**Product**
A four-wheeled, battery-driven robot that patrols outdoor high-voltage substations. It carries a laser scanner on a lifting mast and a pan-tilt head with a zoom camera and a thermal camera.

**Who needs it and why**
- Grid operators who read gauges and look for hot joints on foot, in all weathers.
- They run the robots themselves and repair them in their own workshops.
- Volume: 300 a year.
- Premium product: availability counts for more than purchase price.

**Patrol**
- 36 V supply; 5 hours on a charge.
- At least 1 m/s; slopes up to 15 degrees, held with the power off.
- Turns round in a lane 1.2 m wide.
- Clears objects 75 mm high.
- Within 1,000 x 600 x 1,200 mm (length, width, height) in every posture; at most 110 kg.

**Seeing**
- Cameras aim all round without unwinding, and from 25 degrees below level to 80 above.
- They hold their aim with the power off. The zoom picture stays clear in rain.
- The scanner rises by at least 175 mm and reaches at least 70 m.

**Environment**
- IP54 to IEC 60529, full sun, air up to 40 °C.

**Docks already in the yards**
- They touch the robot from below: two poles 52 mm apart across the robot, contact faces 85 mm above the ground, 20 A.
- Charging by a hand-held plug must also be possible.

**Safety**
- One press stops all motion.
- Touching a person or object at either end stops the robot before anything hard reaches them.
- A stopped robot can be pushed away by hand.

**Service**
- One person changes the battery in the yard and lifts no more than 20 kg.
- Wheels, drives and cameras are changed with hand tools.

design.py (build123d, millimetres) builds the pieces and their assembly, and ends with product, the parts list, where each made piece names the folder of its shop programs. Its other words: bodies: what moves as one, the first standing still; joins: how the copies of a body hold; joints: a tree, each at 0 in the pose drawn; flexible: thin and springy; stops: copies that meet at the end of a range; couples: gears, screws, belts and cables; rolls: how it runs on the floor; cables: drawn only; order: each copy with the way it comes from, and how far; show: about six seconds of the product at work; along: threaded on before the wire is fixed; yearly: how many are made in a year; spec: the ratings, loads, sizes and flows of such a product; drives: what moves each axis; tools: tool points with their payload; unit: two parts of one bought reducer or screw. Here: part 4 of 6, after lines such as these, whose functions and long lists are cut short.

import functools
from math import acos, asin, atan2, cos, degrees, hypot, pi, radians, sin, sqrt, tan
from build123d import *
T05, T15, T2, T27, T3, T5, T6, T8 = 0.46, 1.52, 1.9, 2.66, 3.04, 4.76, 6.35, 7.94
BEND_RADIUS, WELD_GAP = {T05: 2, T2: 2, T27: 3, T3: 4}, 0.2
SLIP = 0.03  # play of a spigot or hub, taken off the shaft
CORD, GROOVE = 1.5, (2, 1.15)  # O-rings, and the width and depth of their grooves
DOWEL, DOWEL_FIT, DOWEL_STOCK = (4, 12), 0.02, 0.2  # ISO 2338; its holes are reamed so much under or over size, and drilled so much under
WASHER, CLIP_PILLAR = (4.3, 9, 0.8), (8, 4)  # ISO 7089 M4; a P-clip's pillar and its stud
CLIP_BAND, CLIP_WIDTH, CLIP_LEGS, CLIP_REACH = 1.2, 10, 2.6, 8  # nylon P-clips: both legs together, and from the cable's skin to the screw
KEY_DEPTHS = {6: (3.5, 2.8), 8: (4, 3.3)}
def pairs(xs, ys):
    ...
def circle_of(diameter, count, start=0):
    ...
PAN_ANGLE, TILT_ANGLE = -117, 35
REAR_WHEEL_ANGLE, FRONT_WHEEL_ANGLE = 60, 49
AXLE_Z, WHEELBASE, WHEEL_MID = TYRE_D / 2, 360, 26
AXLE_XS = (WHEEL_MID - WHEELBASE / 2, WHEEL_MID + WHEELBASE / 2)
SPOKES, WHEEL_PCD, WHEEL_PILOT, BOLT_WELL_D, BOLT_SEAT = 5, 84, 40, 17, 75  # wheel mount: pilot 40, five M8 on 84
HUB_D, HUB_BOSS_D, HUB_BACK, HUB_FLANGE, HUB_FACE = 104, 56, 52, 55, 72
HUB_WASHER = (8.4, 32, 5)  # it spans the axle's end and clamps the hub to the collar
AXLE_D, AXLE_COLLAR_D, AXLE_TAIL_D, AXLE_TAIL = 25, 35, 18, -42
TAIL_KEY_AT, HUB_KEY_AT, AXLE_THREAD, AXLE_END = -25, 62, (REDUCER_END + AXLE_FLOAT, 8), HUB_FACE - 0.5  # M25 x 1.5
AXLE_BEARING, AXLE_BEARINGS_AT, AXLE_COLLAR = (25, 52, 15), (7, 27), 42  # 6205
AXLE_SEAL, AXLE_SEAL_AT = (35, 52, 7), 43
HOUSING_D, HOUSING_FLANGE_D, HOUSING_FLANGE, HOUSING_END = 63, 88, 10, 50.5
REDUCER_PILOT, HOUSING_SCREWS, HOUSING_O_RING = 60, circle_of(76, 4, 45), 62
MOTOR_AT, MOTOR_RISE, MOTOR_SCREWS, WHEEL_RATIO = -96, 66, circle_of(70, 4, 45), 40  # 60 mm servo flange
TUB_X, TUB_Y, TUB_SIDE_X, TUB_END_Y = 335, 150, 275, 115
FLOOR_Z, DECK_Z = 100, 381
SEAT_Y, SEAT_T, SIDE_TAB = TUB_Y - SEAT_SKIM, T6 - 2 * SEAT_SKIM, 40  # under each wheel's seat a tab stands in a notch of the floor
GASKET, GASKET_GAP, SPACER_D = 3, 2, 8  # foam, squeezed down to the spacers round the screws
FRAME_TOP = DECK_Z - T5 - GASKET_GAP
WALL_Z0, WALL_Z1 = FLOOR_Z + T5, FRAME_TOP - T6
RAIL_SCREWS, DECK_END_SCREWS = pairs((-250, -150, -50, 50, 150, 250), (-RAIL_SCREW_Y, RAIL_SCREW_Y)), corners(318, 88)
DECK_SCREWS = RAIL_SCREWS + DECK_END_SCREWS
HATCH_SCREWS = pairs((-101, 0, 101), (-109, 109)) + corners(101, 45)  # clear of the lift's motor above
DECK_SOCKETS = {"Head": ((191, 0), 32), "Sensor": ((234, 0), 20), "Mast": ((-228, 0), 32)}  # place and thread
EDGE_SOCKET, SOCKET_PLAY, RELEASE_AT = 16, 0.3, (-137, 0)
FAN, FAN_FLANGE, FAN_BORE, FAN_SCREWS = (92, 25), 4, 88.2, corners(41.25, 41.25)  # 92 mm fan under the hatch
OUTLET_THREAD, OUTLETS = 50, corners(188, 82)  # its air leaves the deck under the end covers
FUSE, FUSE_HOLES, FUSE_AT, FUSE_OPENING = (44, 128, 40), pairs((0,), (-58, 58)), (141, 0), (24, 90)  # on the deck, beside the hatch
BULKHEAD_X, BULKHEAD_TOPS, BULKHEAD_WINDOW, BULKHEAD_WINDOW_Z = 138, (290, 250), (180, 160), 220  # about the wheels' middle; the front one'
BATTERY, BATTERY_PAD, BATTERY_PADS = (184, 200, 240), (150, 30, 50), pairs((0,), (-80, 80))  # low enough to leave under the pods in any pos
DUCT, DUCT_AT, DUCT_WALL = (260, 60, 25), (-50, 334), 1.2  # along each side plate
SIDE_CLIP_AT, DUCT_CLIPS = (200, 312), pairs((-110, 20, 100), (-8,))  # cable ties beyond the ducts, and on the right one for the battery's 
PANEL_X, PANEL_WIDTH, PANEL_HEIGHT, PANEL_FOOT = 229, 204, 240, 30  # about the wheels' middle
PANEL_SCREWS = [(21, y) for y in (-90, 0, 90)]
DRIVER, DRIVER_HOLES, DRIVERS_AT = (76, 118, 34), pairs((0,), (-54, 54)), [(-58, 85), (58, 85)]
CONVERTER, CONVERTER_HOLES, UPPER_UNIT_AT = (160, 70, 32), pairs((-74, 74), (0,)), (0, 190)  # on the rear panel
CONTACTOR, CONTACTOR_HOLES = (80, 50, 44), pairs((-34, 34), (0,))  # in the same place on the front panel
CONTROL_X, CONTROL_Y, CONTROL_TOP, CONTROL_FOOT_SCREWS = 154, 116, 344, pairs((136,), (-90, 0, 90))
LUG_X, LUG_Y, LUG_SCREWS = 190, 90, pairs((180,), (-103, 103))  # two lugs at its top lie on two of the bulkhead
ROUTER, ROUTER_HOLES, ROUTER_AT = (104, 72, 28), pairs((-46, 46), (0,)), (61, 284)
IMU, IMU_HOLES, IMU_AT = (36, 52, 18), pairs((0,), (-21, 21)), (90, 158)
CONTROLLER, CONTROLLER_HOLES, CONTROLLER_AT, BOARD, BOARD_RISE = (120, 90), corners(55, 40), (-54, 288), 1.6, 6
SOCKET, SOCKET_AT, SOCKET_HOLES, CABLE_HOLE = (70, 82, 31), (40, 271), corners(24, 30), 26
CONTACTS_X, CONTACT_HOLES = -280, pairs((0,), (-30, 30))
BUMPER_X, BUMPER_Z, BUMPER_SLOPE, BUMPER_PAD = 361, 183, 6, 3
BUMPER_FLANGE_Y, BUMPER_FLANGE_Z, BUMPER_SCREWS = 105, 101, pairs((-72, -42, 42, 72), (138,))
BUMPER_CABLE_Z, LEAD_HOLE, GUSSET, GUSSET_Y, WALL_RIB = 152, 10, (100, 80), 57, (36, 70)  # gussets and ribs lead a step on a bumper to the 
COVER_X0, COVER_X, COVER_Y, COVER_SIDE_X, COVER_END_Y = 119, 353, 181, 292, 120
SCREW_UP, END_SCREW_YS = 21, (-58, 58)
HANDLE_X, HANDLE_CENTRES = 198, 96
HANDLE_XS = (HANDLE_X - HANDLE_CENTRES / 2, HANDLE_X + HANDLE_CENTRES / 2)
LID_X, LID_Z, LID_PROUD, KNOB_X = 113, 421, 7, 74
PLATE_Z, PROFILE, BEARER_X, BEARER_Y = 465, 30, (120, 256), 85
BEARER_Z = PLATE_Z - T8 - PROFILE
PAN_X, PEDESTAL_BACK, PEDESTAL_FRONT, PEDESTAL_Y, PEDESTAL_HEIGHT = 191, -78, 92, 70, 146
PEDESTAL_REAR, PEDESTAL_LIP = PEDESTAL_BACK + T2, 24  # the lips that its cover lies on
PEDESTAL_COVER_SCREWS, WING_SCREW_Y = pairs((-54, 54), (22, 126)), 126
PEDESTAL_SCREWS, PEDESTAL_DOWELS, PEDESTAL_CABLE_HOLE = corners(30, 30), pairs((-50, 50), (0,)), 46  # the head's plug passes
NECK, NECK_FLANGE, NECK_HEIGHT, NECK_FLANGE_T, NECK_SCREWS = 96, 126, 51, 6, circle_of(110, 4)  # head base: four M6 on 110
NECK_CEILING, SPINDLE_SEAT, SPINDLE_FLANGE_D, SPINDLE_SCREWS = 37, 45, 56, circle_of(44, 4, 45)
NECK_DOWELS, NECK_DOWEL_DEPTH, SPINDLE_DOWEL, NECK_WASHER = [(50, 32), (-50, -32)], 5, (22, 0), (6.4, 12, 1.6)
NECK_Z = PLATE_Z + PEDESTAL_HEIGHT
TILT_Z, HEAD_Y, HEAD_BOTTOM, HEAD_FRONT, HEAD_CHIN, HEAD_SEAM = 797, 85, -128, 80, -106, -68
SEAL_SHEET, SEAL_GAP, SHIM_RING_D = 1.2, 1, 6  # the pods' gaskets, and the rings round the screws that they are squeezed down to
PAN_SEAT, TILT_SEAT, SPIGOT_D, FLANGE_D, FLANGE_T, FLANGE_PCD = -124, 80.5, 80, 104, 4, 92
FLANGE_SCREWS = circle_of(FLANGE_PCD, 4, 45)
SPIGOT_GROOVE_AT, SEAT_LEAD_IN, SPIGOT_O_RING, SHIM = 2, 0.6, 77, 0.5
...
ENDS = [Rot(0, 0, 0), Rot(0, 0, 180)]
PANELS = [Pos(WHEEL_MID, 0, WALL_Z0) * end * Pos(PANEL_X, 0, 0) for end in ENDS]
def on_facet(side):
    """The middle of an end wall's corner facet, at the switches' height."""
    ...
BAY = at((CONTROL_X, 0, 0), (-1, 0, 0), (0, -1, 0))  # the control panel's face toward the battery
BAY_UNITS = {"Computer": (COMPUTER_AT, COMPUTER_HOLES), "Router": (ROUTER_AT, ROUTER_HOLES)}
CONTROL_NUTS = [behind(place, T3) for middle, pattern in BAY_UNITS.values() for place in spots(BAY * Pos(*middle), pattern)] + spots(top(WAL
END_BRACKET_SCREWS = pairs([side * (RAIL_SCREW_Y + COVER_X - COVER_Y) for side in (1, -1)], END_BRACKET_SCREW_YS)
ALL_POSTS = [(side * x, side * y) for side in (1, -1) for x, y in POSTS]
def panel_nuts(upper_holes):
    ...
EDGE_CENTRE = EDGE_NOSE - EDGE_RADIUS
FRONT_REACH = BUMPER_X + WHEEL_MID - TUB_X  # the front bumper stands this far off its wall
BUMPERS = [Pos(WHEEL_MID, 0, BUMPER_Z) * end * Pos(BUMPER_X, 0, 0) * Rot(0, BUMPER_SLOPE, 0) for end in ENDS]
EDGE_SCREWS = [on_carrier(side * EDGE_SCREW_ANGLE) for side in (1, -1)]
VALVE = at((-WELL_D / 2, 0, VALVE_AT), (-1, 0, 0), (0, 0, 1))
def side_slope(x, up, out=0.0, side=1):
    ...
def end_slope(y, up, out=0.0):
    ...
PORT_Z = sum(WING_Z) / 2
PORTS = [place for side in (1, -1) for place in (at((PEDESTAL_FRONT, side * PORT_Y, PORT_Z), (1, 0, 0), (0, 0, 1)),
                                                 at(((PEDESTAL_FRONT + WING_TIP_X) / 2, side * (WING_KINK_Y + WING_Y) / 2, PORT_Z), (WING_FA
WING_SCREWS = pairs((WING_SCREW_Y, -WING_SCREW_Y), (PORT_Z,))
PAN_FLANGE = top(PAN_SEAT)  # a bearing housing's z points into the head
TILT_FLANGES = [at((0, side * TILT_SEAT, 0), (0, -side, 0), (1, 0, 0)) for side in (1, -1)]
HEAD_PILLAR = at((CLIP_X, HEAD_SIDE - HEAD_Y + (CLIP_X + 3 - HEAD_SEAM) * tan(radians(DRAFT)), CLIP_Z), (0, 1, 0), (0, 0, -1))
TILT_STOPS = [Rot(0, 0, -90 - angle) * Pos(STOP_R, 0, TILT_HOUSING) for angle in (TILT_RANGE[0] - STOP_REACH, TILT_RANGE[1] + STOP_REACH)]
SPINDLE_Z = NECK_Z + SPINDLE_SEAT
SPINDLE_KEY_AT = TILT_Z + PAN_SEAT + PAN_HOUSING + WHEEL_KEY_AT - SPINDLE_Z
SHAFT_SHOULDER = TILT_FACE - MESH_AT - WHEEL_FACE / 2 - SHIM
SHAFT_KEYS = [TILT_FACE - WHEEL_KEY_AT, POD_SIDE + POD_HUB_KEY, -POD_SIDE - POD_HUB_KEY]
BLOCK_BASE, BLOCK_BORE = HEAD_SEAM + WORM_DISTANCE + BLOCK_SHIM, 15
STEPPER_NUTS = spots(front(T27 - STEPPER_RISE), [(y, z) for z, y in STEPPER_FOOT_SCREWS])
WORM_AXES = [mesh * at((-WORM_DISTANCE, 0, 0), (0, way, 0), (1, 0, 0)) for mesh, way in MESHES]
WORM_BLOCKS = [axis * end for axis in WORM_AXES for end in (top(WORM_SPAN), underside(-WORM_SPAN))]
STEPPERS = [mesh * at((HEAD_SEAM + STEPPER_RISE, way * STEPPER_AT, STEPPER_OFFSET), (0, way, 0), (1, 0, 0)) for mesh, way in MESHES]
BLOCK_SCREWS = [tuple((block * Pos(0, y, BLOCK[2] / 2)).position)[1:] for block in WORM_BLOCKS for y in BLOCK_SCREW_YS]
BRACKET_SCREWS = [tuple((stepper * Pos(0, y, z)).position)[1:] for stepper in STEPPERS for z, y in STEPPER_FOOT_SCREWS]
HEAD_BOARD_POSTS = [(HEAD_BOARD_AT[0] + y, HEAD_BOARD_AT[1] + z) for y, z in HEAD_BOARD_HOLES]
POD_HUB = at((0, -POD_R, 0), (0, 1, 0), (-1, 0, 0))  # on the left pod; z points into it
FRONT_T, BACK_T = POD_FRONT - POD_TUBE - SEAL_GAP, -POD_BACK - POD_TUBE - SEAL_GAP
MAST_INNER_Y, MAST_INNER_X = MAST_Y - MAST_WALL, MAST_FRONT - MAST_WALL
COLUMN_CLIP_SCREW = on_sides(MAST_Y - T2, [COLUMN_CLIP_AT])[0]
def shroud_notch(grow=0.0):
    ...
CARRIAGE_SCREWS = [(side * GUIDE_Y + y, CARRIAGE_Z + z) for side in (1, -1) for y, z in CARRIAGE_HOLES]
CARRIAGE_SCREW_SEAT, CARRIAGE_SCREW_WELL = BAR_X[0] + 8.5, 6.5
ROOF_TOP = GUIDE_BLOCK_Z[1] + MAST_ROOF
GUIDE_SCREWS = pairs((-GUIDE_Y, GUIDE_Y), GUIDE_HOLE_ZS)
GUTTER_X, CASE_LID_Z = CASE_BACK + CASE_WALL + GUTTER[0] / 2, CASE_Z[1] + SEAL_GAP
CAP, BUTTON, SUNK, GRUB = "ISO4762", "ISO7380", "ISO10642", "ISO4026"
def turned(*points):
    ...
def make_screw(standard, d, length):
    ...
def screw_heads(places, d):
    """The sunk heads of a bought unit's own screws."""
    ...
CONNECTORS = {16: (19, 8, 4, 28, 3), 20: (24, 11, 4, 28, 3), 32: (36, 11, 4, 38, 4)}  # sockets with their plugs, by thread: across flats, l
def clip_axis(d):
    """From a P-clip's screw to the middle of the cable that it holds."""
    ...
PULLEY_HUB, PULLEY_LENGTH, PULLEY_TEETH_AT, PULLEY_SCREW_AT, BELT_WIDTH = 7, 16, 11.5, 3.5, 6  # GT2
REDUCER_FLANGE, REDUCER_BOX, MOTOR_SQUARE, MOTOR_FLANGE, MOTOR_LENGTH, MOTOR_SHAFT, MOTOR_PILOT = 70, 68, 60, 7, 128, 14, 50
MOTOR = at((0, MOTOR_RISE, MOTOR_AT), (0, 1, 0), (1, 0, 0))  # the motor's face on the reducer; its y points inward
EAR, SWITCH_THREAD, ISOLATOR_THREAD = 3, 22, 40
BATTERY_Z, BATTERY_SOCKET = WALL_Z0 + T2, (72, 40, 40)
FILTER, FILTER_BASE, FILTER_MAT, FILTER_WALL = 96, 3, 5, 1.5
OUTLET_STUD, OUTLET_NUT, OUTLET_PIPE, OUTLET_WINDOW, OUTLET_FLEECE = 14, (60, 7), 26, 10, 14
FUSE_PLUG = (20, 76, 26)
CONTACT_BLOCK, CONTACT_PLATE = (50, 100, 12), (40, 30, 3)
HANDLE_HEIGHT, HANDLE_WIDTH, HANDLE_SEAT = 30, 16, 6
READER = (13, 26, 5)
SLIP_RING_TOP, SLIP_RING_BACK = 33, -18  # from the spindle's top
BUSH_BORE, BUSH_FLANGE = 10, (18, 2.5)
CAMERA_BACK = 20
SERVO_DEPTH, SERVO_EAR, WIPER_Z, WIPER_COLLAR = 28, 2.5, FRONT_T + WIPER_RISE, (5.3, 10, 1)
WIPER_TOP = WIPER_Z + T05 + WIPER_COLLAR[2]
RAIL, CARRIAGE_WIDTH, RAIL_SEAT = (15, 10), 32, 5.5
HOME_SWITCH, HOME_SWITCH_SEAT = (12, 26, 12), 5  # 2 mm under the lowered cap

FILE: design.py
def make_harness_clip():
    with BuildPart() as clip:
        Box(19, 19, 4.5, align=DOWN)
        with Locations(top(-3)):
            Box(20, 4, 1.4, mode=CUT)
    return clip.part


def make_shroud_trim():
    with BuildPart() as trim:
        extrude(top(TRIM_LIP) * shroud_notch(TRIM_GRIP), amount=-T2 - 2 * TRIM_LIP)
        extrude(shroud_notch(TRIM_GRIP), amount=-T2, mode=CUT)
        extrude(shroud_notch(), amount=-T2)
        extrude(top(TRIM_LIP) * shroud_notch(-TRIM_NOSE), amount=-T2 - 2 * TRIM_LIP, mode=CUT)
    return trim.part


AERIAL_HEIGHT, AERIAL_STUD, AERIAL_COIL, COIL_PITCH = 200, 10, (107, 135), 4


def make_aerial():
    """The turns of its loading coil are drawn as rings"""
    low, high = AERIAL_COIL
    with BuildPart() as aerial:
        revolve(half_section((0, -AERIAL_STUD), (6, -AERIAL_STUD), (6, 0), (11, 0), (11, 6), (4, 28), (2.5, 30), (2.5, 50), (1.5, 52), (1.5, low - 2), (2.8, low), (2.8, high), (1.5, high + 2),
                             (1.5, AERIAL_HEIGHT - 8), (2.5, AERIAL_HEIGHT - 7), (2.5, AERIAL_HEIGHT, -2), (0, AERIAL_HEIGHT)), Axis.Z)
        with Locations(*[top(z) for z in range(low + COIL_PITCH, high, COIL_PITCH)]):
            Torus(2.8, 1.1, mode=CUT)
    return aerial.part


LAMP_STUD, LAMP_BASE = 14, 18


def make_lamp_base():
    with BuildPart() as base:
        revolve(half_section((0, -LAMP_STUD), (SWITCH_THREAD / 2, -LAMP_STUD), (SWITCH_THREAD / 2, 0), (22, 0), (22, LAMP_BASE, 1), (0, LAMP_BASE)), Axis.Z)
        screw_heads([at((side * 22, 0, LAMP_BASE / 2), (side, 0, 0)) for side in (1, -1)], 3)
    return base.part


def make_lamp_dome():
    return turned((0, LAMP_BASE), (20.5, LAMP_BASE), (19.5, LAMP_BASE + 22, -14), (0, LAMP_BASE + 22))


SCANNER_AXIS = SCANNER_X[0] + SCANNER_Y
CHIN = Vector(SCANNER_X[0] - 1, 0, SCANNER_Z[0] + 48), Vector(SCANNER_X[0] + 12, 0, SCANNER_Z[0])


def scanner_body(grow, low, high):
    with BuildPart() as body:
        with BuildSketch(Plane.XY.offset(low)):
            with Locations((SCANNER_AXIS, 0)):
                Circle(SCANNER_Y + grow)
                Rectangle(200, 200, align=(Align.MIN, Align.CENTER), mode=CUT)
                Rectangle(SCANNER_X[1] - SCANNER_AXIS, 2 * (SCANNER_Y + grow), align=(Align.MIN, Align.CENTER))
        extrude(amount=high - low)
    return body.part


def scanner_band(zs, back, radius):
    """What lies before `back` between two heights."""
    return Solid.extrude(outline((SCANNER_X[0] - 10, zs[0]), (back, zs[0], -radius), (back, zs[1], -radius), (SCANNER_X[0] - 10, zs[1]), plane=Plane.XZ.offset(-100)), Vector(0, -200, 0))

def make_scanner_housing():
    with BuildPart() as housing:
        add(scanner_body(0, *SCANNER_Z))
        chin = outline((CHIN[0].X, CHIN[0].Z), (CHIN[1].X, CHIN[1].Z, -32), (SCANNER_X[1] + 1, SCANNER_Z[0]), (SCANNER_X[1] + 1, SCANNER_Z[1]), (SCANNER_X[0] - 1, SCANNER_Z[1]), plane=Plane.XZ)
        extrude(chin, amount=100, both=True, mode=Mode.INTERSECT)
        add(scanner_band(SCANNER_HOOD_Z, CHEEK_X - 5, 28), mode=CUT)
        with Locations(at(((CHIN[0] + CHIN[1]) / 2 + CHIN[0]) / 2, (CHIN[1] - CHIN[0]).cross(Vector(0, -1, 0)), (0, 1, 0))):
            Box(*SCANNER_DISPLAY, 2, mode=CUT)
        with BuildSketch(front(SCANNER_SEAM) * Pos(0, sum(SCANNER_Z) / 2)):
            Rectangle(2 * SCANNER_Y, SCANNER_Z[1] - SCANNER_Z[0])
            offset(amount=-0.6, mode=CUT)
        extrude(amount=0.8, mode=CUT)
        holes(on_sides(SCANNER_Y, SCANNER_SCREWS), 5, 9)
    return housing.part


def make_scanner_hood():
    with BuildPart() as hood:
        add(scanner_body(1.5, *SCANNER_HOOD_Z))
        add(scanner_band(SCANNER_HOOD_Z, CHEEK_X - 5, 28), mode=Mode.INTERSECT)
        add(scanner_band(SCANNER_WINDOW_Z, CHEEK_X - 20, 14), mode=CUT)
        screw_heads(on_sides(SCANNER_Y + 1.5, HOOD_SCREWS), 3)
    return hood.part


def make_scanner_window():
    low, high = SCANNER_WINDOW_Z
    with BuildPart() as window:
        with Locations((SCANNER_AXIS, 0, low)):
            Cone(52, 60, high - low, align=UP)
        add(scanner_band(SCANNER_WINDOW_Z, CHEEK_X - 20, 14), mode=Mode.INTERSECT)
    return window.part


# ---------------------------------------------------------------- Where every copy stands

HERE = Location()
WHEELS = [at((x, side * SEAT_Y, AXLE_Z), (0, side, 0), (-side, 0, 0)) for x in AXLE_XS for side in (-1, 1)]
WHEEL_NAMES = ["rear right", "rear left", "front right", "front left"]
TURNED = [wheel * Rot(0, 0, angle) for wheel, angle in zip(WHEELS, (REAR_WHEEL_ANGLE, REAR_WHEEL_ANGLE, FRONT_WHEEL_ANGLE, FRONT_WHEEL_ANGLE))]
MOTORS = [wheel * MOTOR for wheel in WHEELS]
MIDDLES = [Pos(WHEEL_MID, 0, 0) * end for end in ENDS]
PANEL_FACES = [panel * front(T3) for panel in PANELS]
DUCTS = [at((DUCT_AT[0], side * (TUB_Y - T6), DUCT_AT[1]), (0, -side, 0), (side, 0, 0)) for side in (1, -1)]
ON_DECK = {name: Pos(*place, DECK_Z) for name, (place, _) in DECK_SOCKETS.items()}
RELEASE = Pos(*RELEASE_AT, DECK_Z)
HATCH_TOP, UNDER_HATCH = top(DECK_Z + GASKET_GAP + T3), top(DECK_Z + GASKET_GAP - FAN[1])
EDGE_SOCKETS = [end * front(TUB_X) * Pos(0, BUMPER_CABLE_Z) for end in ENDS]
GUSSET_CORNER = (T3 * (1 + sin(radians(BUMPER_SLOPE))) - FRONT_REACH) / cos(radians(BUMPER_SLOPE))
ISOLATOR, STOP_BUTTON, CHARGER = ENDS[1] * on_facet(1), ENDS[1] * on_facet(-1), ENDS[1] * front(TUB_X) * Pos(*SOCKET_AT)
UNDER_FLOOR = Pos(CONTACTS_X, 0, FLOOR_Z)
EDGES = [bumper * Pos(EDGE_CENTRE, 0, 0) for bumper in BUMPERS]
PEDESTAL, MAST = Pos(PAN_X, 0, PLATE_Z), Pos(MAST_X, 0, PLATE_Z)
SPINDLE = Pos(PAN_X, 0, SPINDLE_Z)
HEAD = Pos(PAN_X, 0, TILT_Z) * Rot(0, 0, PAN_ANGLE)
TILTED = HEAD * Rot(0, -TILT_ANGLE, 0)
SHAFT = TILTED * at((0, 0, 0), (0, 1, 0), (-1, 0, 0))
PAN_BORE, TILT_BORES = HEAD * PAN_FLANGE, [HEAD * flange for flange in TILT_FLANGES]
READERS = [PAN_BORE * top(PAN_HOUSING), TILT_BORES[0] * top(TILT_HOUSING)]
RINGS = [reader * Rot(0, 0, angle) for reader, angle in zip(READERS, (-PAN_ANGLE, TILT_ANGLE))]
WORMS = [HEAD * axis * Rot(0, 0, TEETH * angle) for axis, angle in zip(WORM_AXES, (PAN_ANGLE, TILT_ANGLE))]
BLOCKS, HEAD_MOTORS = [HEAD * block for block in WORM_BLOCKS], [HEAD * stepper for stepper in STEPPERS]
PLATE_BACK = HEAD_SEAM - T5
PODS = [TILTED * Pos(0, side * POD_Y, 0) for side in (1, -1)]  # thermal imager on the left, zoom camera on the right
TUBES = [pod * end for pod, end in zip(PODS, ENDS)]
FRONTS, BACKS = [[pod * end * front(POD_TUBE + SEAL_GAP) for pod in PODS] for end in ENDS]
WIPER = FRONTS[1] * Pos(*WIPER_AT) * Rot(0, 0, WIPER_PARK)
SLIDE = MAST * front(SLIDE_BACK + T8)
GUIDES = [SLIDE * Pos(side * GUIDE_Y, 0) for side in (1, -1)]
LIFT_MOTOR = MAST * Pos(LIFT_MOTOR_X, 0, CASE_Z[0]) * ENDS[0]
LAMP = MAST * on_back(SHROUD_BACK, [(0, LAMP_Z)])[0]
CLIP_PILLARS = [*[MAST * place for place in on_back(SLIDE_BACK, SLIDE_CLIPS)], HEAD * HEAD_PILLAR]
CLIPS = [MAST * behind(COLUMN_CLIP_SCREW, MAST_WALL), *[pillar * top(CLIP_PILLAR[0]) for pillar in CLIP_PILLARS]]  # on the column, two on the slide, and in the head
AERIALS = [MAST * Pos(AERIAL_AT[0], side * AERIAL_AT[1], AERIAL_BOX_Z[1]) for side in (1, -1)]
NUT_BEARINGS = [MAST * top(NUT_BLOCK_Z[0]), MAST * top(NUT_BLOCK_Z[1] - NUT_BEARING[2])]
SMALL_PULLEYS, LARGE_PULLEYS = [motor * top(PULLEY_AT - STEPPER_AT) for motor in HEAD_MOTORS], [worm * top(PULLEY_AT) for worm in WORMS]
LIFT_PULLEY_PLACES = [MAST * top(LIFT_PULLEY_Z), MAST * Pos(LIFT_MOTOR_X, 0, LIFT_PULLEY_Z) * ENDS[1]]
GROOVES = at((0, 0, 0), (0, 1, 0), (0, 0, 1))  # a key in a seat that looks toward +y


def each(frames, *places):
    """The same places in every frame."""
    return [frame * place for frame in frames for place in places]


def belt_place(large, small):
    middle = [(pulley * top(PULLEY_TEETH_AT)).position for pulley in (large, small)]
    return at(middle[0], Plane(large).z_dir, middle[1] - middle[0])


AXLE_BEARING_PLACES = each(WHEELS, *[top(z) for z in AXLE_BEARINGS_AT])
THIN_BEARING_PLACES = each([PAN_BORE], *[top(z) for z in PAN_BEARINGS_AT]) + each(TILT_BORES, top(TILT_HOUSING - THIN_BEARING[2]))
HANDLE_HOLES = [(x, side) for side in (1, -1) for x in (*HANDLE_XS, *[-x for x in HANDLE_XS])]
KNOB_HOLES = [(x, side) for side in (1, -1) for x in (KNOB_X, -KNOB_X)]

PLACES = {
    "Floor": [top(FLOOR_Z)],
    "Side plate": [at((0, y, 0), (0, -1, 0), (1, 0, 0)) for y in (T6 - TUB_Y, TUB_Y)],
    "Front wall": [HERE],
    "Rear wall": [ENDS[1]],
    "Wall rib": each(ENDS, *[at((TUB_X - T3, y - T3 / 2, WALL_Z0), (0, 1, 0), (-1, 0, 0)) for y in (-GUSSET_Y, GUSSET_Y)]),
    "Front bulkhead": [HERE],
    "Rear bulkhead": [front(WHEEL_MID - BULKHEAD_X)],
    "Battery cradle": [top(WALL_Z0)],
    "Top frame": [top(WALL_Z1)],
    "Bumper nut": each(ENDS, *on_back(TUB_X - T3, BUMPER_SCREWS)),
    "Bulkhead nut": [behind(place, T3) for place in spots(top(CONTROL_TOP - T3), LUG_SCREWS)],
    "Cable duct": DUCTS,
    "Harness clip": on_sides(TUB_Y - T6, [SIDE_CLIP_AT]) + spots(DUCTS[1] * underside(DUCT[2]), [(x, -y) for x, y in DUCT_CLIPS]),
    "Edge socket": EDGE_SOCKETS,
    "Edge socket nut": [behind(socket, T3) for socket in EDGE_SOCKETS],
    "Edge plug": EDGE_SOCKETS,
    "Isolator": [ISOLATOR],
    "Isolator nut": [behind(ISOLATOR, T3)],
    "Stop button body": [STOP_BUTTON],
    "Stop button head": [STOP_BUTTON],
    "Stop button nut": [behind(STOP_BUTTON, T3)],
    "Stop button contacts": [STOP_BUTTON],
    "Charging socket": [CHARGER],
    "Contact block": [UNDER_FLOOR],
    "Contact plate": spots(UNDER_FLOOR * top(-CONTACT_BLOCK[2]), pairs((0,), (-26, 26))),
    "Reducer case": WHEELS,
    "Reducer output": TURNED,
    "Reducer input": MOTORS,
    "Wheel motor": MOTORS,
    "Wheel rotor": MOTORS,
    "Axle housing": WHEELS,
    "Axle housing O-ring": each(WHEELS, top(GROOVE[1] / 2)),
    "Axle bearing outer ring": AXLE_BEARING_PLACES,
    "Axle bearing inner ring": AXLE_BEARING_PLACES,
    "Axle spacer": each(WHEELS, top(AXLE_BEARINGS_AT[0] + AXLE_BEARING[2])),
    "Axle seal": each(WHEELS, underside(AXLE_SEAL_AT + AXLE_SEAL[2])),
    "Axle": TURNED,
    "Axle nut": each(TURNED, underside(AXLE_BEARINGS_AT[0])),
    "Reducer key": each(TURNED, Pos(0, (AXLE_TAIL_D - SLIP) / 2 - KEY_DEPTHS[6][0], TAIL_KEY_AT) * GROOVES),
    "Hub key": each(TURNED, Pos(0, AXLE_D / 2 - KEY_DEPTHS[8][0], HUB_KEY_AT) * GROOVES),
    "Hub": TURNED,
    "Hub washer": each(TURNED, top(HUB_FACE)),
    "Rim": TURNED,
    "Tyre": TURNED,
    "Tyre valve": each(TURNED, VALVE),
    "Hub cap": TURNED,
    "Power panel": PANELS,
    "Panel nut": each(PANELS[:1], *panel_nuts(CONTACTOR_HOLES)) + each(PANELS[1:], *panel_nuts(CONVERTER_HOLES)),
    "Wheel driver": each(PANEL_FACES, *spots(HERE, DRIVERS_AT)),
    "Contactor": [PANEL_FACES[0] * Pos(*UPPER_UNIT_AT)],
    "Converter": [PANEL_FACES[1] * Pos(*UPPER_UNIT_AT)],
    "Control panel": [HERE],
    "Control panel nut": CONTROL_NUTS,
    "Edge trim": [Pos(CONTROL_X + T3 / 2, 0, CONTROL_TOP - T3 - BEND_RADIUS[T3])],
    **{name: [BAY * Pos(*middle)] for name, (middle, _) in BAY_UNITS.items()},
    "Inertial unit": [BAY * Pos(*IMU_AT)],
    "Controller standoff": spots(BAY * Pos(*CONTROLLER_AT), CONTROLLER_HOLES),
    "Controller board": [BAY * Pos(*CONTROLLER_AT, BOARD_RISE)],
    "Battery": [top(BATTERY_Z)],
    "Battery pad": spots(top(DECK_Z + GASKET_GAP - BATTERY_PAD[2]), BATTERY_PADS),
    "Deck spacer": spots(top(FRAME_TOP), DECK_SCREWS),
    "Deck gasket": [top(FRAME_TOP)],
    "Deck": [top(DECK_Z - T5)],
    **{f"{name} {part}": [place] for name, place in ON_DECK.items() for part in ("socket", "plug")},
    **{f"{name} socket nut": [behind(place, T5)] for name, place in ON_DECK.items()},
    "Release switch": [RELEASE],
    "Release switch nut": [behind(RELEASE, T5)],
    "Release switch contacts": [RELEASE],
    "Fuse block": [Pos(*FUSE_AT, DECK_Z)],
    "Fuse block plug": [Pos(*FUSE_AT, DECK_Z)],
    "Air outlet": spots(top(DECK_Z), OUTLETS),
    "Air outlet fleece": spots(top(DECK_Z + OUTLET_PIPE - OUTLET_FLEECE), OUTLETS),
    "Air outlet nut": [behind(place, T5) for place in spots(top(DECK_Z), OUTLETS)],
    "Hatch nut": [behind(place, T5) for place in spots(top(DECK_Z), HATCH_SCREWS)],
    "Hatch spacer": spots(top(DECK_Z), HATCH_SCREWS),
    "Hatch gasket": [top(DECK_Z)],
    "Hatch": [top(DECK_Z + GASKET_GAP)],
    "Fan frame": [UNDER_HATCH],
    "Fan rotor": [UNDER_HATCH],
    "Fan nut": [behind(place, T3 + FAN_FLANGE) for place in spots(HATCH_TOP, FAN_SCREWS)],
    "Filter base": [HATCH_TOP],
    "Filter mat": [HATCH_TOP * top(FILTER_BASE)],
    "Filter cover": [HATCH_TOP],
    "Post": spots(top(DECK_Z), ALL_POSTS),
    "Bearer": each(ENDS, *spots(top(BEARER_Z + PROFILE / 2), pairs((0,), (-BEARER_Y, BEARER_Y)))),
    "Cover rail": ENDS,
    "Handle nut": [behind(side_slope(x, SCREW_UP, -T2, side), T3) for x, side in HANDLE_HOLES],
    "Knob nut": [behind(side_slope(x, SCREW_UP, -T2, side), T3) for x, side in KNOB_HOLES],
    "Lid spacer": [side_slope(x, SCREW_UP, -T2, side) for x, side in KNOB_HOLES],
    "End bracket": each(ENDS, Pos(COVER_X - COVER_Y, 0, 0) * Rot(0, 0, -90)),
    "Cover nut": [behind(place, T3) for place in each(ENDS, *[end_slope(y, SCREW_UP, -T2) for y in END_SCREW_YS])],
    "End cover": ENDS,
    "Handle": [side_slope(x, SCREW_UP, 0, side) for side in (1, -1) for x in (HANDLE_X, -HANDLE_X)],
    "Lid": [HERE],
    "Star knob": [side_slope(x, SCREW_UP, LID_PROUD, side) for x, side in KNOB_HOLES],
    "Front bumper plate": BUMPERS[:1],
    "Rear bumper plate": BUMPERS[1:],
    "Bumper gusset": [BUMPERS[0] * at((GUSSET_CORNER, y + T3 / 2, -T3), (0, -1, 0), (1, 0, 0)) for y in (-GUSSET_Y, GUSSET_Y)],
    "Front bumper pad": BUMPERS[:1],
    "Rear bumper pad": BUMPERS[1:],
    "Edge carrier": each(EDGES, top(-T3)),
    "Safety edge": EDGES,
    "Pedestal plate": [top(PLATE_Z - T8)],
    "Pedestal dowel": spots(PEDESTAL * top(5 - DOWEL[1]), PEDESTAL_DOWELS),
    "Pedestal base": [PEDESTAL],
    "Pedestal left side": [PEDESTAL],
    "Pedestal right side": [PEDESTAL],
    "Pedestal front": [PEDESTAL],
    "Pedestal roof": [PEDESTAL * top(PEDESTAL_HEIGHT - T8)],
    "Wing": [PEDESTAL * top(PORT_Z), PEDESTAL * underside(PORT_Z)],
    "Pedestal nut": [PEDESTAL * behind(place, T3) for place in on_back(PEDESTAL_REAR, PEDESTAL_COVER_SCREWS)],
    "Wing clinch nut": [PEDESTAL * behind(place, T2) for place in on_back(PEDESTAL_REAR, WING_SCREWS)],
    "Pedestal cover": [PEDESTAL * front(PEDESTAL_BACK)],
    "Ultrasonic sensor": each([PEDESTAL], *PORTS),
    "Neck": [Pos(PAN_X, 0, NECK_Z)],
    "Neck dowel": spots(Pos(PAN_X, 0, NECK_Z + NECK_DOWEL_DEPTH - 0.5 - DOWEL[1]), NECK_DOWELS),
    "Neck washer": spots(Pos(PAN_X, 0, NECK_Z + NECK_FLANGE_T), NECK_SCREWS),
    "Spindle dowel": [SPINDLE * Pos(*SPINDLE_DOWEL, 5 - DOWEL[1])],
    "Pan spindle": [SPINDLE],
    "Pan seal": [PAN_BORE * top(-FLANGE_T)],
    "Pan bearing housing": [PAN_BORE],
    "Pan spacer": [PAN_BORE * top(PAN_BEARINGS_AT[0] + THIN_BEARING[2])],
    "Tilt seal": each(TILT_BORES, top(-FLANGE_T)),
    "Tilt bearing housing": TILT_BORES,
    "Tilt stop pin": [TILT_BORES[1] * place * top(-STOP_DEPTH) for place in TILT_STOPS],
    "Head O-ring": each([PAN_BORE, *TILT_BORES], top(SPIGOT_GROOVE_AT + GROOVE[0] / 2)),
    "Tilt shim": [SHAFT * top(SHAFT_SHOULDER)],
    "Head bearing outer ring": THIN_BEARING_PLACES,
    "Head bearing inner ring": THIN_BEARING_PLACES,
    "Encoder ring": RINGS,
    "Encoder reader": READERS,
    "Head key": [frame * Pos(0, SHAFT_D / 2 - KEY_DEPTHS[6][0], z) * GROOVES for frame, z in [(SPINDLE, SPINDLE_KEY_AT), *[(SHAFT, z) for z in SHAFT_KEYS]]],
    "Worm wheel": each(RINGS, top(ENCODER_RING[2])),
    "Spindle nut": [RINGS[0] * top(MESH_AT + WHEEL_FACE / 2)],
    "Slip ring rotor": [SPINDLE * top(SPINDLE_TOP)],
    "Slip ring case": [SPINDLE * top(SPINDLE_TOP) * Rot(0, 0, PAN_ANGLE)],
    "Slip ring standoff": each([HEAD], *on_back(SLIP_RING_BACK, [(0, SLIP_RING_Z)])),
    "Slip ring grommet": [HEAD * front(HEAD_SEAM) * Pos(0, SLIP_RING_Z)],
    "Head housing": [HEAD],
    "Housing dowel": each([HEAD], *on_back(HEAD_SEAM + DOWEL_DEPTH, DRIVE_PLATE_DOWELS)),
    "Tilt shaft": [SHAFT],
    "Tilt shaft pin": [SHAFT * at((0, STOP_ARM_FOOT, STOP_ARM_AT), (0, 1, 0))],
    "Tilt shaft bush": [SHAFT * at((0, BUSH_SEAT, SHAFT_WINDOW_AT), (0, 1, 0))],
    "Head lead clip": CLIPS[3:],
    "Drive plate": [HEAD * front(PLATE_BACK)],
    "Worm": WORMS,
    "Worm block": BLOCKS,
    "Block dowel": each(BLOCKS, *on_back(BLOCK_BASE + DOWEL_DEPTH, [(0, BLOCK[2] / 2)])),
    "Block shim": each(BLOCKS, front(BLOCK_BASE - BLOCK_SHIM) * Pos(0, BLOCK[2] / 2)),
    "Worm bearing outer ring": BLOCKS,
    "Worm bearing inner ring": BLOCKS,
    "Worm pulley": LARGE_PULLEYS,
    "Stepper bracket": HEAD_MOTORS,
    "Stepper nut": each(HEAD_MOTORS, *STEPPER_NUTS),
    "Stepper": HEAD_MOTORS,
    "Stepper shaft": HEAD_MOTORS,
    "Stepper pulley": SMALL_PULLEYS,
    "Head belt": [belt_place(*pulleys) for pulleys in zip(LARGE_PULLEYS, SMALL_PULLEYS)],
    "Head board standoff": each([HEAD], *on_back(PLATE_BACK, HEAD_BOARD_POSTS)),
    "Head board": [HEAD * at((PLATE_BACK - BOARD_RISE, *HEAD_BOARD_AT), (-1, 0, 0), (0, -1, 0))],
    "Head cover standoff": each([HEAD], *on_back(PLATE_BACK, HEAD_COVER_SCREWS)),
    "Head gasket": [HEAD * front(HEAD_SEAM - GASKET)],
    "Head cover": [HEAD],
    "Pod tube": TUBES,
    "Pod hub": each(TUBES, POD_HUB),
    "Sun shield": each(PODS, top(POD_CROWN)),
    "Pod gasket": each(FRONTS + BACKS, top(-SEAL_GAP)),
    "Pod spacer": each(FRONTS + BACKS, *spots(top(-SEAL_GAP), POD_SCREWS)),
    "Thermal front": FRONTS[:1],
    "Camera front": FRONTS[1:],
    "Pod back": BACKS,
    "Camera sled": PODS,
    "Thermal camera": PODS[:1],
    "Zoom camera": PODS[1:],
    "Thermal bezel": [FRONTS[0] * top(FRONT_T - WINDOW_T)],
    "Thermal window": [FRONTS[0] * top(FRONT_T - WINDOW_T + BEZEL_SEAT)],
    "Camera window": [FRONTS[1] * top(FRONT_T - WINDOW_T)],
    "Wiper servo": FRONTS[1:],
    "Wiper shaft": [WIPER],
    "Wiper O-ring": [WIPER * top(GROOVE[0] / 2)],
    "Wiper arm": [WIPER * top(WIPER_Z)],
    "Wiper blade": [WIPER * top(WIPER_Z)],
    "Wiper collar": [WIPER * top(WIPER_Z + T05)],
    "Wiper washer": [WIPER * top(WIPER_TOP)],
    "Mast plate": [ENDS[1] * top(PLATE_Z - T8)],
    "Foot grommet": spots(MAST, MAST_FOOT_WAYS),
    "Mast column": [MAST],
    "Tie mount": each([MAST], *on_sides(MAST_INNER_Y - MAST_STOCK, [(MAST_SCREW_X, MAST_SCREW_ZS[0])])),
    "Mast grommet": [MAST * front(MAST_FRONT) * Pos(*MAST_MOTOR_WAY)],
    "Aerial bush": each([MAST], *[behind(place, 0) for place in on_sides(MAST_Y, [MAST_AERIAL_WAY])]),
    "Lead clip": CLIPS[:3],
    "Clip pillar": CLIP_PILLARS,
    "Clip washer": each(CLIPS, top(CLIP_LEGS)),
    "Clip nut": [CLIPS[0] * top(CLIP_LEGS + WASHER[2])],
    "Nut block": [MAST],
    "Nut bearing outer ring": NUT_BEARINGS,
    "Nut bearing inner ring": NUT_BEARINGS,
    "Lead nut": [MAST],
    "Snap ring": [NUT_BEARINGS[0] * top(-1.2)],
    "Nut pulley": LIFT_PULLEY_PLACES[:1],
    "Lift motor pulley": LIFT_PULLEY_PLACES[1:],
    "Lift belt": [belt_place(*LIFT_PULLEY_PLACES)],
    "Belt case": [MAST],
    "Belt case gasket": [MAST * front(MAST_FRONT)],
    "Belt case spacer": spots(MAST * front(MAST_FRONT), CASE_SCREWS),
    "Case lid gasket": [MAST * top(CASE_Z[1])],
    "Case lid spacer": spots(MAST * top(CASE_Z[1]), CASE_LID_SCREWS),
    "Belt case lid": [MAST * top(CASE_LID_Z)],
    "Lift motor": [LIFT_MOTOR],
    "Lift motor shaft": [LIFT_MOTOR * ENDS[1]],
    "Guide block": [MAST],
    "Mast roof": [MAST * top(GUIDE_BLOCK_Z[1])],
    "Carriage": each(GUIDES, Pos(0, CARRIAGE_Z)),
    "Guide rail": GUIDES,
    "Slide": [SLIDE * top(-T8)],
    "Top stop": spots(SLIDE, TOP_STOPS),
    "Bottom stop": spots(MAST * top(ROOF_TOP), BUFFERS),
    "Home switch": [MAST * Pos(*HOME_SWITCH_AT, ROOF_TOP)],
    "Lead screw": [MAST],
    "Mast cap": [MAST * top(SLIDE_Z[1])],
    "Scanner bracket": [MAST],
    "Scanner housing": [MAST],
    "Scanner hood": [MAST],
    "Scanner window": [MAST],
    "Mast shroud": [MAST],
    "Shroud trim": [MAST],
    "Lamp base": [LAMP],
    "Lamp dome": [LAMP],
    "Lamp nut": [behind(LAMP, T2)],
    "Left aerial box": [MAST],
    "Right aerial box": [MAST],
    "Aerial": AERIALS,
    "Aerial nut": [behind(aerial, T2) for aerial in AERIALS],
}


def on_ears(name, pattern):
    return each(PLACES[name], *spots(top(EAR), pattern))


# Screws go in with thread locker, except those of hatch, handles and covers; where one passes a wall of the tub, the head or a pod, also with sealant under its head.
SCREWS = {  # standard, thread, length, places
    "Socket screw": (CAP, 4, 10, [behind(place, T3) for place in spots(CHARGER, SOCKET_HOLES)]),
    "Contact screw": (CAP, 5, 12, spots(UNDER_FLOOR * top(T5), CONTACT_HOLES)),
    "Motor screw": (CAP, 5, 16, each(MOTORS, *spots(top(MOTOR_FLANGE), MOTOR_SCREWS))),
    "Housing screw": (CAP, 6, 25, each(WHEELS, *spots(top(HOUSING_FLANGE), HOUSING_SCREWS))),

    "Hub screw": (CAP, 8, 20, each(TURNED, top(HUB_FACE + HUB_WASHER[2]))),
    "Wheel bolt": (CAP, 8, 20, each(TURNED, *spots(top(BOLT_SEAT), circle_of(WHEEL_PCD, SPOKES)))),
    "Converter screw": (CAP, 4, 8, on_ears("Converter", CONVERTER_HOLES)),
    "Contactor screw": (CAP, 4, 8, on_ears("Contactor", CONTACTOR_HOLES)),
    "Fuse block screw": (CAP, 4, 8, on_ears("Fuse block", FUSE_HOLES)),
    "Driver screw": (CAP, 4, 8, on_ears("Wheel driver", DRIVER_HOLES)),
    "Panel screw": (CAP, 4, 10, each(PANELS, *spots(underside(-T5), PANEL_SCREWS))),
    "Control panel screw": (CAP, 4, 10, spots(underside(FLOOR_Z), CONTROL_FOOT_SCREWS) + spots(top(CONTROL_TOP), LUG_SCREWS)),
    "Bulkhead screw": (CAP, 4, 8, [place for name, (_, pattern) in BAY_UNITS.items() for place in on_ears(name, pattern)]),
    "Inertial unit screw": (CAP, 3, 6, on_ears("Inertial unit", IMU_HOLES)),
    "Controller screw": (CAP, 3, 6, each(PLACES["Controller standoff"], top(BOARD_RISE + BOARD))),
    "Post screw": (CAP, 6, 20, each(PLACES["Post"], underside(-T5))),
    "Deck screw": (CAP, 5, 12, spots(top(DECK_Z), DECK_END_SCREWS)),
    "Hatch screw": (CAP, 4, 16, spots(top(DECK_Z + GASKET_GAP + T3), HATCH_SCREWS)),
    "Fan screw": (SUNK, 4, 16, spots(HATCH_TOP * top(FILTER_BASE), FAN_SCREWS)),
    "Rail screw": (CAP, 5, 16, spots(top(DECK_Z + T3), RAIL_SCREWS)),
    "End bracket screw": (CAP, 4, 8, spots(top(DECK_Z + T3), END_BRACKET_SCREWS)),
    "Plate screw": (SUNK, 6, 50, spots(top(PLATE_Z), ALL_POSTS)),
    "Handle screw": (CAP, 5, 16, [side_slope(x, SCREW_UP, HANDLE_SEAT, side) for x, side in HANDLE_HOLES]),
    "Cover screw": (BUTTON, 4, 8, each(ENDS, *[end_slope(y, SCREW_UP) for y in END_SCREW_YS])),
    "Bumper screw": (CAP, 6, 12, each(ENDS, *spots(front(TUB_X + T3), BUMPER_SCREWS))),
    "Edge screw": (CAP, 4, 8, each(EDGES, *EDGE_SCREWS)),
    "Pedestal screw": (CAP, 8, 16, spots(PEDESTAL * top(T6), PEDESTAL_SCREWS)),
    "Pedestal cover screw": (BUTTON, 4, 8, each([PEDESTAL], *on_back(PEDESTAL_BACK, PEDESTAL_COVER_SCREWS + WING_SCREWS))),
    "Neck screw": (CAP, 6, 16, each(PLACES["Neck washer"], top(NECK_WASHER[2]))),
    "Spindle screw": (CAP, 5, 16, spots(SPINDLE * underside(NECK_CEILING - SPINDLE_SEAT), SPINDLE_SCREWS)),
    "Flange screw": (SUNK, 4, 10, each([PAN_BORE, *TILT_BORES], *spots(underside(-FLANGE_T), FLANGE_SCREWS))),
    "Reader screw": (CAP, 3, 10, each(READERS, *spots(top(READER[2]), READER_HOLES))),
    "Stepper screw": (CAP, 3, 6, each(HEAD_MOTORS, *spots(top(T27), STEPPER_HOLES))),
    "Head pulley screw": (GRUB, 4, 4, [pulley * front(d / 2 + 3.5) * Pos(0, PULLEY_SCREW_AT) for pulleys, d in ((LARGE_PULLEYS, WORM_BEARING[0]), (SMALL_PULLEYS, 5)) for pulley in pulleys]),
    "Block screw": (CAP, 4, 12, each([HEAD], *on_back(PLATE_BACK, BLOCK_SCREWS))),
    "Stepper bracket screw": (CAP, 4, 10, each([HEAD], *on_back(PLATE_BACK, BRACKET_SCREWS))),
    "Drive plate screw": (CAP, 4, 12, each([HEAD], *on_back(PLATE_BACK, DRIVE_PLATE_SCREWS))),
    "Head board screw": (CAP, 3, 6, each(PLACES["Head board standoff"], top(BOARD_RISE + BOARD))),
    "Head cover screw": (SUNK, 4, 12, each([HEAD], *on_back(HEAD_BACK, HEAD_COVER_SCREWS))),
    "Pod hub screw": (SUNK, 4, 10, each(PLACES["Pod hub"], *[at((x, y, -FLANGE_T), (0, 0, -1)) for x, y in POD_HUB_SCREWS])),
    "Pod set screw": (GRUB, 5, 6, each(PLACES["Pod hub"], *[at((side * (SHAFT_D / 2 + 6), 0, POD_HUB_SET), (side, 0, 0)) for side in (1, -1)])),
    "Camera screw": (CAP, 3, 6, each(PODS, *spots(underside(SLED_Z - T2), CAMERA_SCREWS))),
    "Sled screw": (CAP, 4, 8, each(FRONTS, *[at((*p, -T2), (0, 0, -1)) for p in SLED_SCREWS])),
    "Servo screw": (CAP, 3, 8, [FRONTS[1] * at((*p, -SERVO_EAR), (0, 0, -1)) for p in SERVO_SCREWS]),
    "Wiper screw": (BUTTON, 3, 8, [WIPER * top(WIPER_TOP + 0.5)]),
    "Pod front screw": (SUNK, 4, 25, each(FRONTS, *spots(top(FRONT_T), POD_SCREWS))),
    "Pod back screw": (SUNK, 4, 30, each(BACKS, *spots(top(BACK_T), POD_SCREWS))),
    "Column screw": (CAP, 5, 20, spots(MAST * underside(-T8), MAST_PORTS)),
    "Mast screw": (BUTTON, 4, 10, each([MAST], *[place for z in MAST_SCREW_ZS for place in on_sides(MAST_Y, [(MAST_SCREW_X, z)])], front(MAST_FRONT) * Pos(0, MAST_FRONT_SCREW_Z))),
    "Lift pulley screw": (GRUB, 4, 4, [pulley * front(d / 2 + 3.5) * Pos(0, PULLEY_SCREW_AT) for pulley, d in zip(LIFT_PULLEY_PLACES, (NUT_BEARING[0], 8))]),
    "Lift motor screw": (CAP, 3, 8, spots(LIFT_MOTOR * top(CASE_FLOOR), LIFT_MOTOR_SCREWS)),
    "Belt case screw": (CAP, 4, 12, each([MAST], *on_back(MAST_INNER_X, CASE_SCREWS))),
    "Case lid screw": (BUTTON, 3, 8, spots(MAST * top(CASE_LID_Z + T2), CASE_LID_SCREWS)),
    "Guide rail screw": (CAP, 3, 12, spots(SLIDE * top(RAIL_SEAT), GUIDE_SCREWS)),
    "Carriage screw": (CAP, 3, 12, spots(MAST * front(CARRIAGE_SCREW_SEAT), CARRIAGE_SCREWS)),
    "Home switch screw": (CAP, 3, 12, each(PLACES["Home switch"], *spots(top(HOME_SWITCH_SEAT), HOME_SWITCH_HOLES))),
    "Mast cap screw": (SUNK, 4, 16, spots(MAST * top(SLIDE_Z[1] + T6), CAP_SCREWS)),
    "Lead screw bolt": (SUNK, 6, 20, [MAST * top(SLIDE_Z[1] + T6)]),
    "Scanner bracket screw": (BUTTON, 5, 10, each([MAST], *on_back(SLIDE_BACK - T3, SCANNER_BRACKET_SCREWS))),
    "Scanner screw": (BUTTON, 5, 10, each([MAST], *on_sides(SCANNER_Y + T3, SCANNER_SCREWS))),
    "Column clip screw": (SUNK, 4, 16, [MAST * COLUMN_CLIP_SCREW]),
    "Clip screw": (CAP, 4, 8, each(CLIPS[1:], top(CLIP_LEGS + WASHER[2]))),
    "Shroud screw": (BUTTON, 4, 6, each([MAST], *on_sides(MAST_Y, SHROUD_SCREWS))),
    "Aerial box screw": (BUTTON, 4, 6, each([MAST], *on_sides(MAST_Y + T2, AERIAL_BOX_SCREWS))),
}
PLACES |= {name: screw[3] for name, screw in SCREWS.items()}


def placed(name, piece):
    return [place * piece for place in PLACES[name]]


def screws(name):
    return placed(name, make_screw(*SCREWS[name][:3]))


# ---------------------------------------------------------------- Cables

PLUG_ROWS = {-29: ["stop", "release", None, "supply", "computer", "coil", "inertial", "router"], 29: ["rear edge", "drivers", "mast", None, "battery", "head", "sonar", "front edge"]}
CONTROLLER_PLUGS = {name: (13 * (k - 3.5), y) for y, row in PLUG_ROWS.items() for k, name in enumerate(row) if name} | {"fan": (54, 14)}

# The head board's plugs lie flat along its upper edge: where each is, and where its lead passes the drive plate's window
HEAD_PLUGS = {"supply": (40, -40, 32), "pan motor": (23, -23, 29), "tilt motor": (11.5, -33, 38), "pan encoder": (0, -44, 41), "tilt encoder": (-11.5, -49, 45), "zoom": (-25, -36, 49), "thermal": (-39.5, -28, 53)}
HEAD_LEAD_X = PLATE_BACK - BOARD_RISE - BOARD - 3
OVER_THE_PANEL, BESIDE_THE_BATTERY, FUSE_LEAD_Z = CONTROL_TOP + 5, -109, DECK_Z - FUSE_PLUG[2] + 5


def xyz(vector):
    return [round(v, 4) for v in vector]


def inside(frame, *points):
    return [(frame * Pos(*point)).position for point in points]


def cable(d, colour, **runs):
    """The corners of a cable's way on each body that it passes; it is bent at three and a half diameters."""
    through = []
    for body, points in runs.items():
        points = [Vector(point) for point in points]
        ways = [(b - a).normalized() for a, b in zip(points, points[1:])]
        stations = [(points[0], ways[0])]
        for corner, before, after in zip(points[1:], ways, ways[1:]):
            lead = 3.5 * d * tan(radians(before.get_angle(after)) / 2)
            stations += [(corner - before * lead, before), (corner + after * lead, after)]
        through += [[body, xyz(point), xyz(way)] for point, way in [*stations, (points[-1], ways[-1])]]
    return {"d": d, "finish": f"{colour} rubber", "through": through}


def controller_plug(plug, out):
    """From so far before the controller board into one of its plugs."""
    return inside(PLACES["Controller board"][0], (*CONTROLLER_PLUGS[plug], BOARD + out), (*CONTROLLER_PLUGS[plug], BOARD))


def router_port(port, out):
    return inside(PLACES["Router"][0], (*port, ROUTER[2] + out), (*port, ROUTER[2]))


def to_controller(plug, y, z, out):
    """Along x at (y, z), across to a plug, and into it."""
    before, point = controller_plug(plug, out)
    return [(before.X, y, z), before, point]


def to_router(port, y, z, out):
    before, point = router_port(port, out)
    return [(before.X, y, z), before, point]


def to_head_board(plug, x):
    """From x through the drive plate's window, along its back, and down into a plug."""
    across, y, z = HEAD_PLUGS[plug]
    return inside(HEAD, (x, y, z), *dict.fromkeys([(HEAD_LEAD_X, y, z), (HEAD_LEAD_X, -across, z)]), (HEAD_LEAD_X, -across, HEAD_BOARD_AT[1] + HEAD_BOARD[1] / 2 - 2))


HEAD_CLIP, BUNDLE_PITCH = HEAD_PILLAR * top(CLIP_PILLAR[0]) * clip_axis(CAMERA_BUNDLE), 3.5


def through_head_clip(start, side, layer):
    """One of the four camera leads: from x = start through the clip, and on into the slack loop."""
    _, y, z = HEAD_CLIP.position + Vector(0, side, layer) * BUNDLE_PITCH / 2
    turn = 6 - side * BUNDLE_PITCH / 2
    return inside(HEAD, (start, y, z), (turn, y, z), (turn, -46, z - 6))


def from_slip_ring(side):
    """A network lead, along the head's right wall to its clip."""
    off, y = side * BUNDLE_PITCH / 2, HEAD_CLIP.position.Y
    return inside(HEAD, (-off, -10.8, -48), (-off, off - 70, -48), (off - 44, off - 70, -48), (off - 44, off + y, 20)) + through_head_clip(off - 44, side, -1)


def to_camera(side, x):
    """Through the tilt shaft's bush and bore to the back of a camera."""
    window = SHAFT_WINDOW_AT + 2 * side
    return inside(TILTED, (x, window, BUSH_SEAT + BUSH_FLANGE[1]), (x, window, 0), (x, side * (POD_Y - 2 * x), 0), (CAMERA_BACK, side * (POD_Y - 2 * x), 0))


def to_plug(name, lead, z):
    """From the height z down into one of the deck's plugs."""
    x, y, _ = LEADS[name][lead]
    return inside(ON_DECK[name], (x, y, z - DECK_Z), (x, y, CONNECTORS[DECK_SOCKETS[name][1]][3]))


def from_socket(name, x, y, z):
    """From under one of the deck's sockets down to the height z."""
    return inside(ON_DECK[name], (x, y, -CONNECTORS[DECK_SOCKETS[name][1]][1]), (x, y, z - DECK_Z))


def from_fuses(side, y):
    """Out of one end of the fuse block's plug, as far as y."""
    return [(FUSE_AT[0], side * FUSE_PLUG[1] / 2, FUSE_LEAD_Z), (FUSE_AT[0], side * y, FUSE_LEAD_Z)]


def from_battery(x, z):
    return [(x, BATTERY_SOCKET[1] - BATTERY[1] / 2, z), (x, BESIDE_THE_BATTERY, z)]


def down_the_mast(lead, y, under):
    """Through a grommet in the mast's plate, and so far under it to the plug."""
    x = MAST_FOOT_WAYS[0][0]
    return inside(MAST, (x, y, 22), (x, y, -under)) + to_plug("Mast", lead, PLATE_Z - under)


def scanner_harness():
    """Up beside the lamp, down through the column's clip, and in a hanging loop to the slide's two."""
    fixed, moving = [tuple((MAST.inverse() * clip * clip_axis(SCANNER_HARNESS)).position)[:2] for clip in CLIPS[:2]]
    low, high = LOOP_Z
    middle = [(a + b) / 2 for a, b in zip(fixed, moving)]
    return cable(SCANNER_HARNESS, "black", base=[*reversed(to_plug("Mast", "scanner", PLATE_Z + 4)), *inside(MAST, (*RISER_AT, 50), (*RISER_AT, high), (*fixed, high), (*fixed, low), (*middle, low))],
                 lift=inside(MAST, (*moving, SLIDE_CLIPS[0][1] - CLIP_WIDTH / 2), (*moving, SCANNER_Z[0])))


SLIP_RING_FOOT = SPINDLE_Z + SPINDLE_TOP - 10
DRIVER_X, DRIVER_SIDES = PANEL_X + T3 + DRIVER[2] / 2, [DRIVERS_AT[1][0] + way * DRIVER[0] / 2 for way in (-1, 1)]
FRONT_X, REAR_X, DRIVER_TOP = WHEEL_MID + DRIVER_X, WHEEL_MID - DRIVER_X, WALL_Z0 + DRIVERS_AT[1][1] + DRIVER_HOLES[1][1] - 5.5
CONTACTOR_SIDE, CONTACTOR_TOP, CONVERTER_SIDE = CONTACTOR_HOLES[1][0] - 5.5, WALL_Z0 + UPPER_UNIT_AT[1] + CONTACTOR[1] / 2, CONVERTER_HOLES[1][0] - 5.5
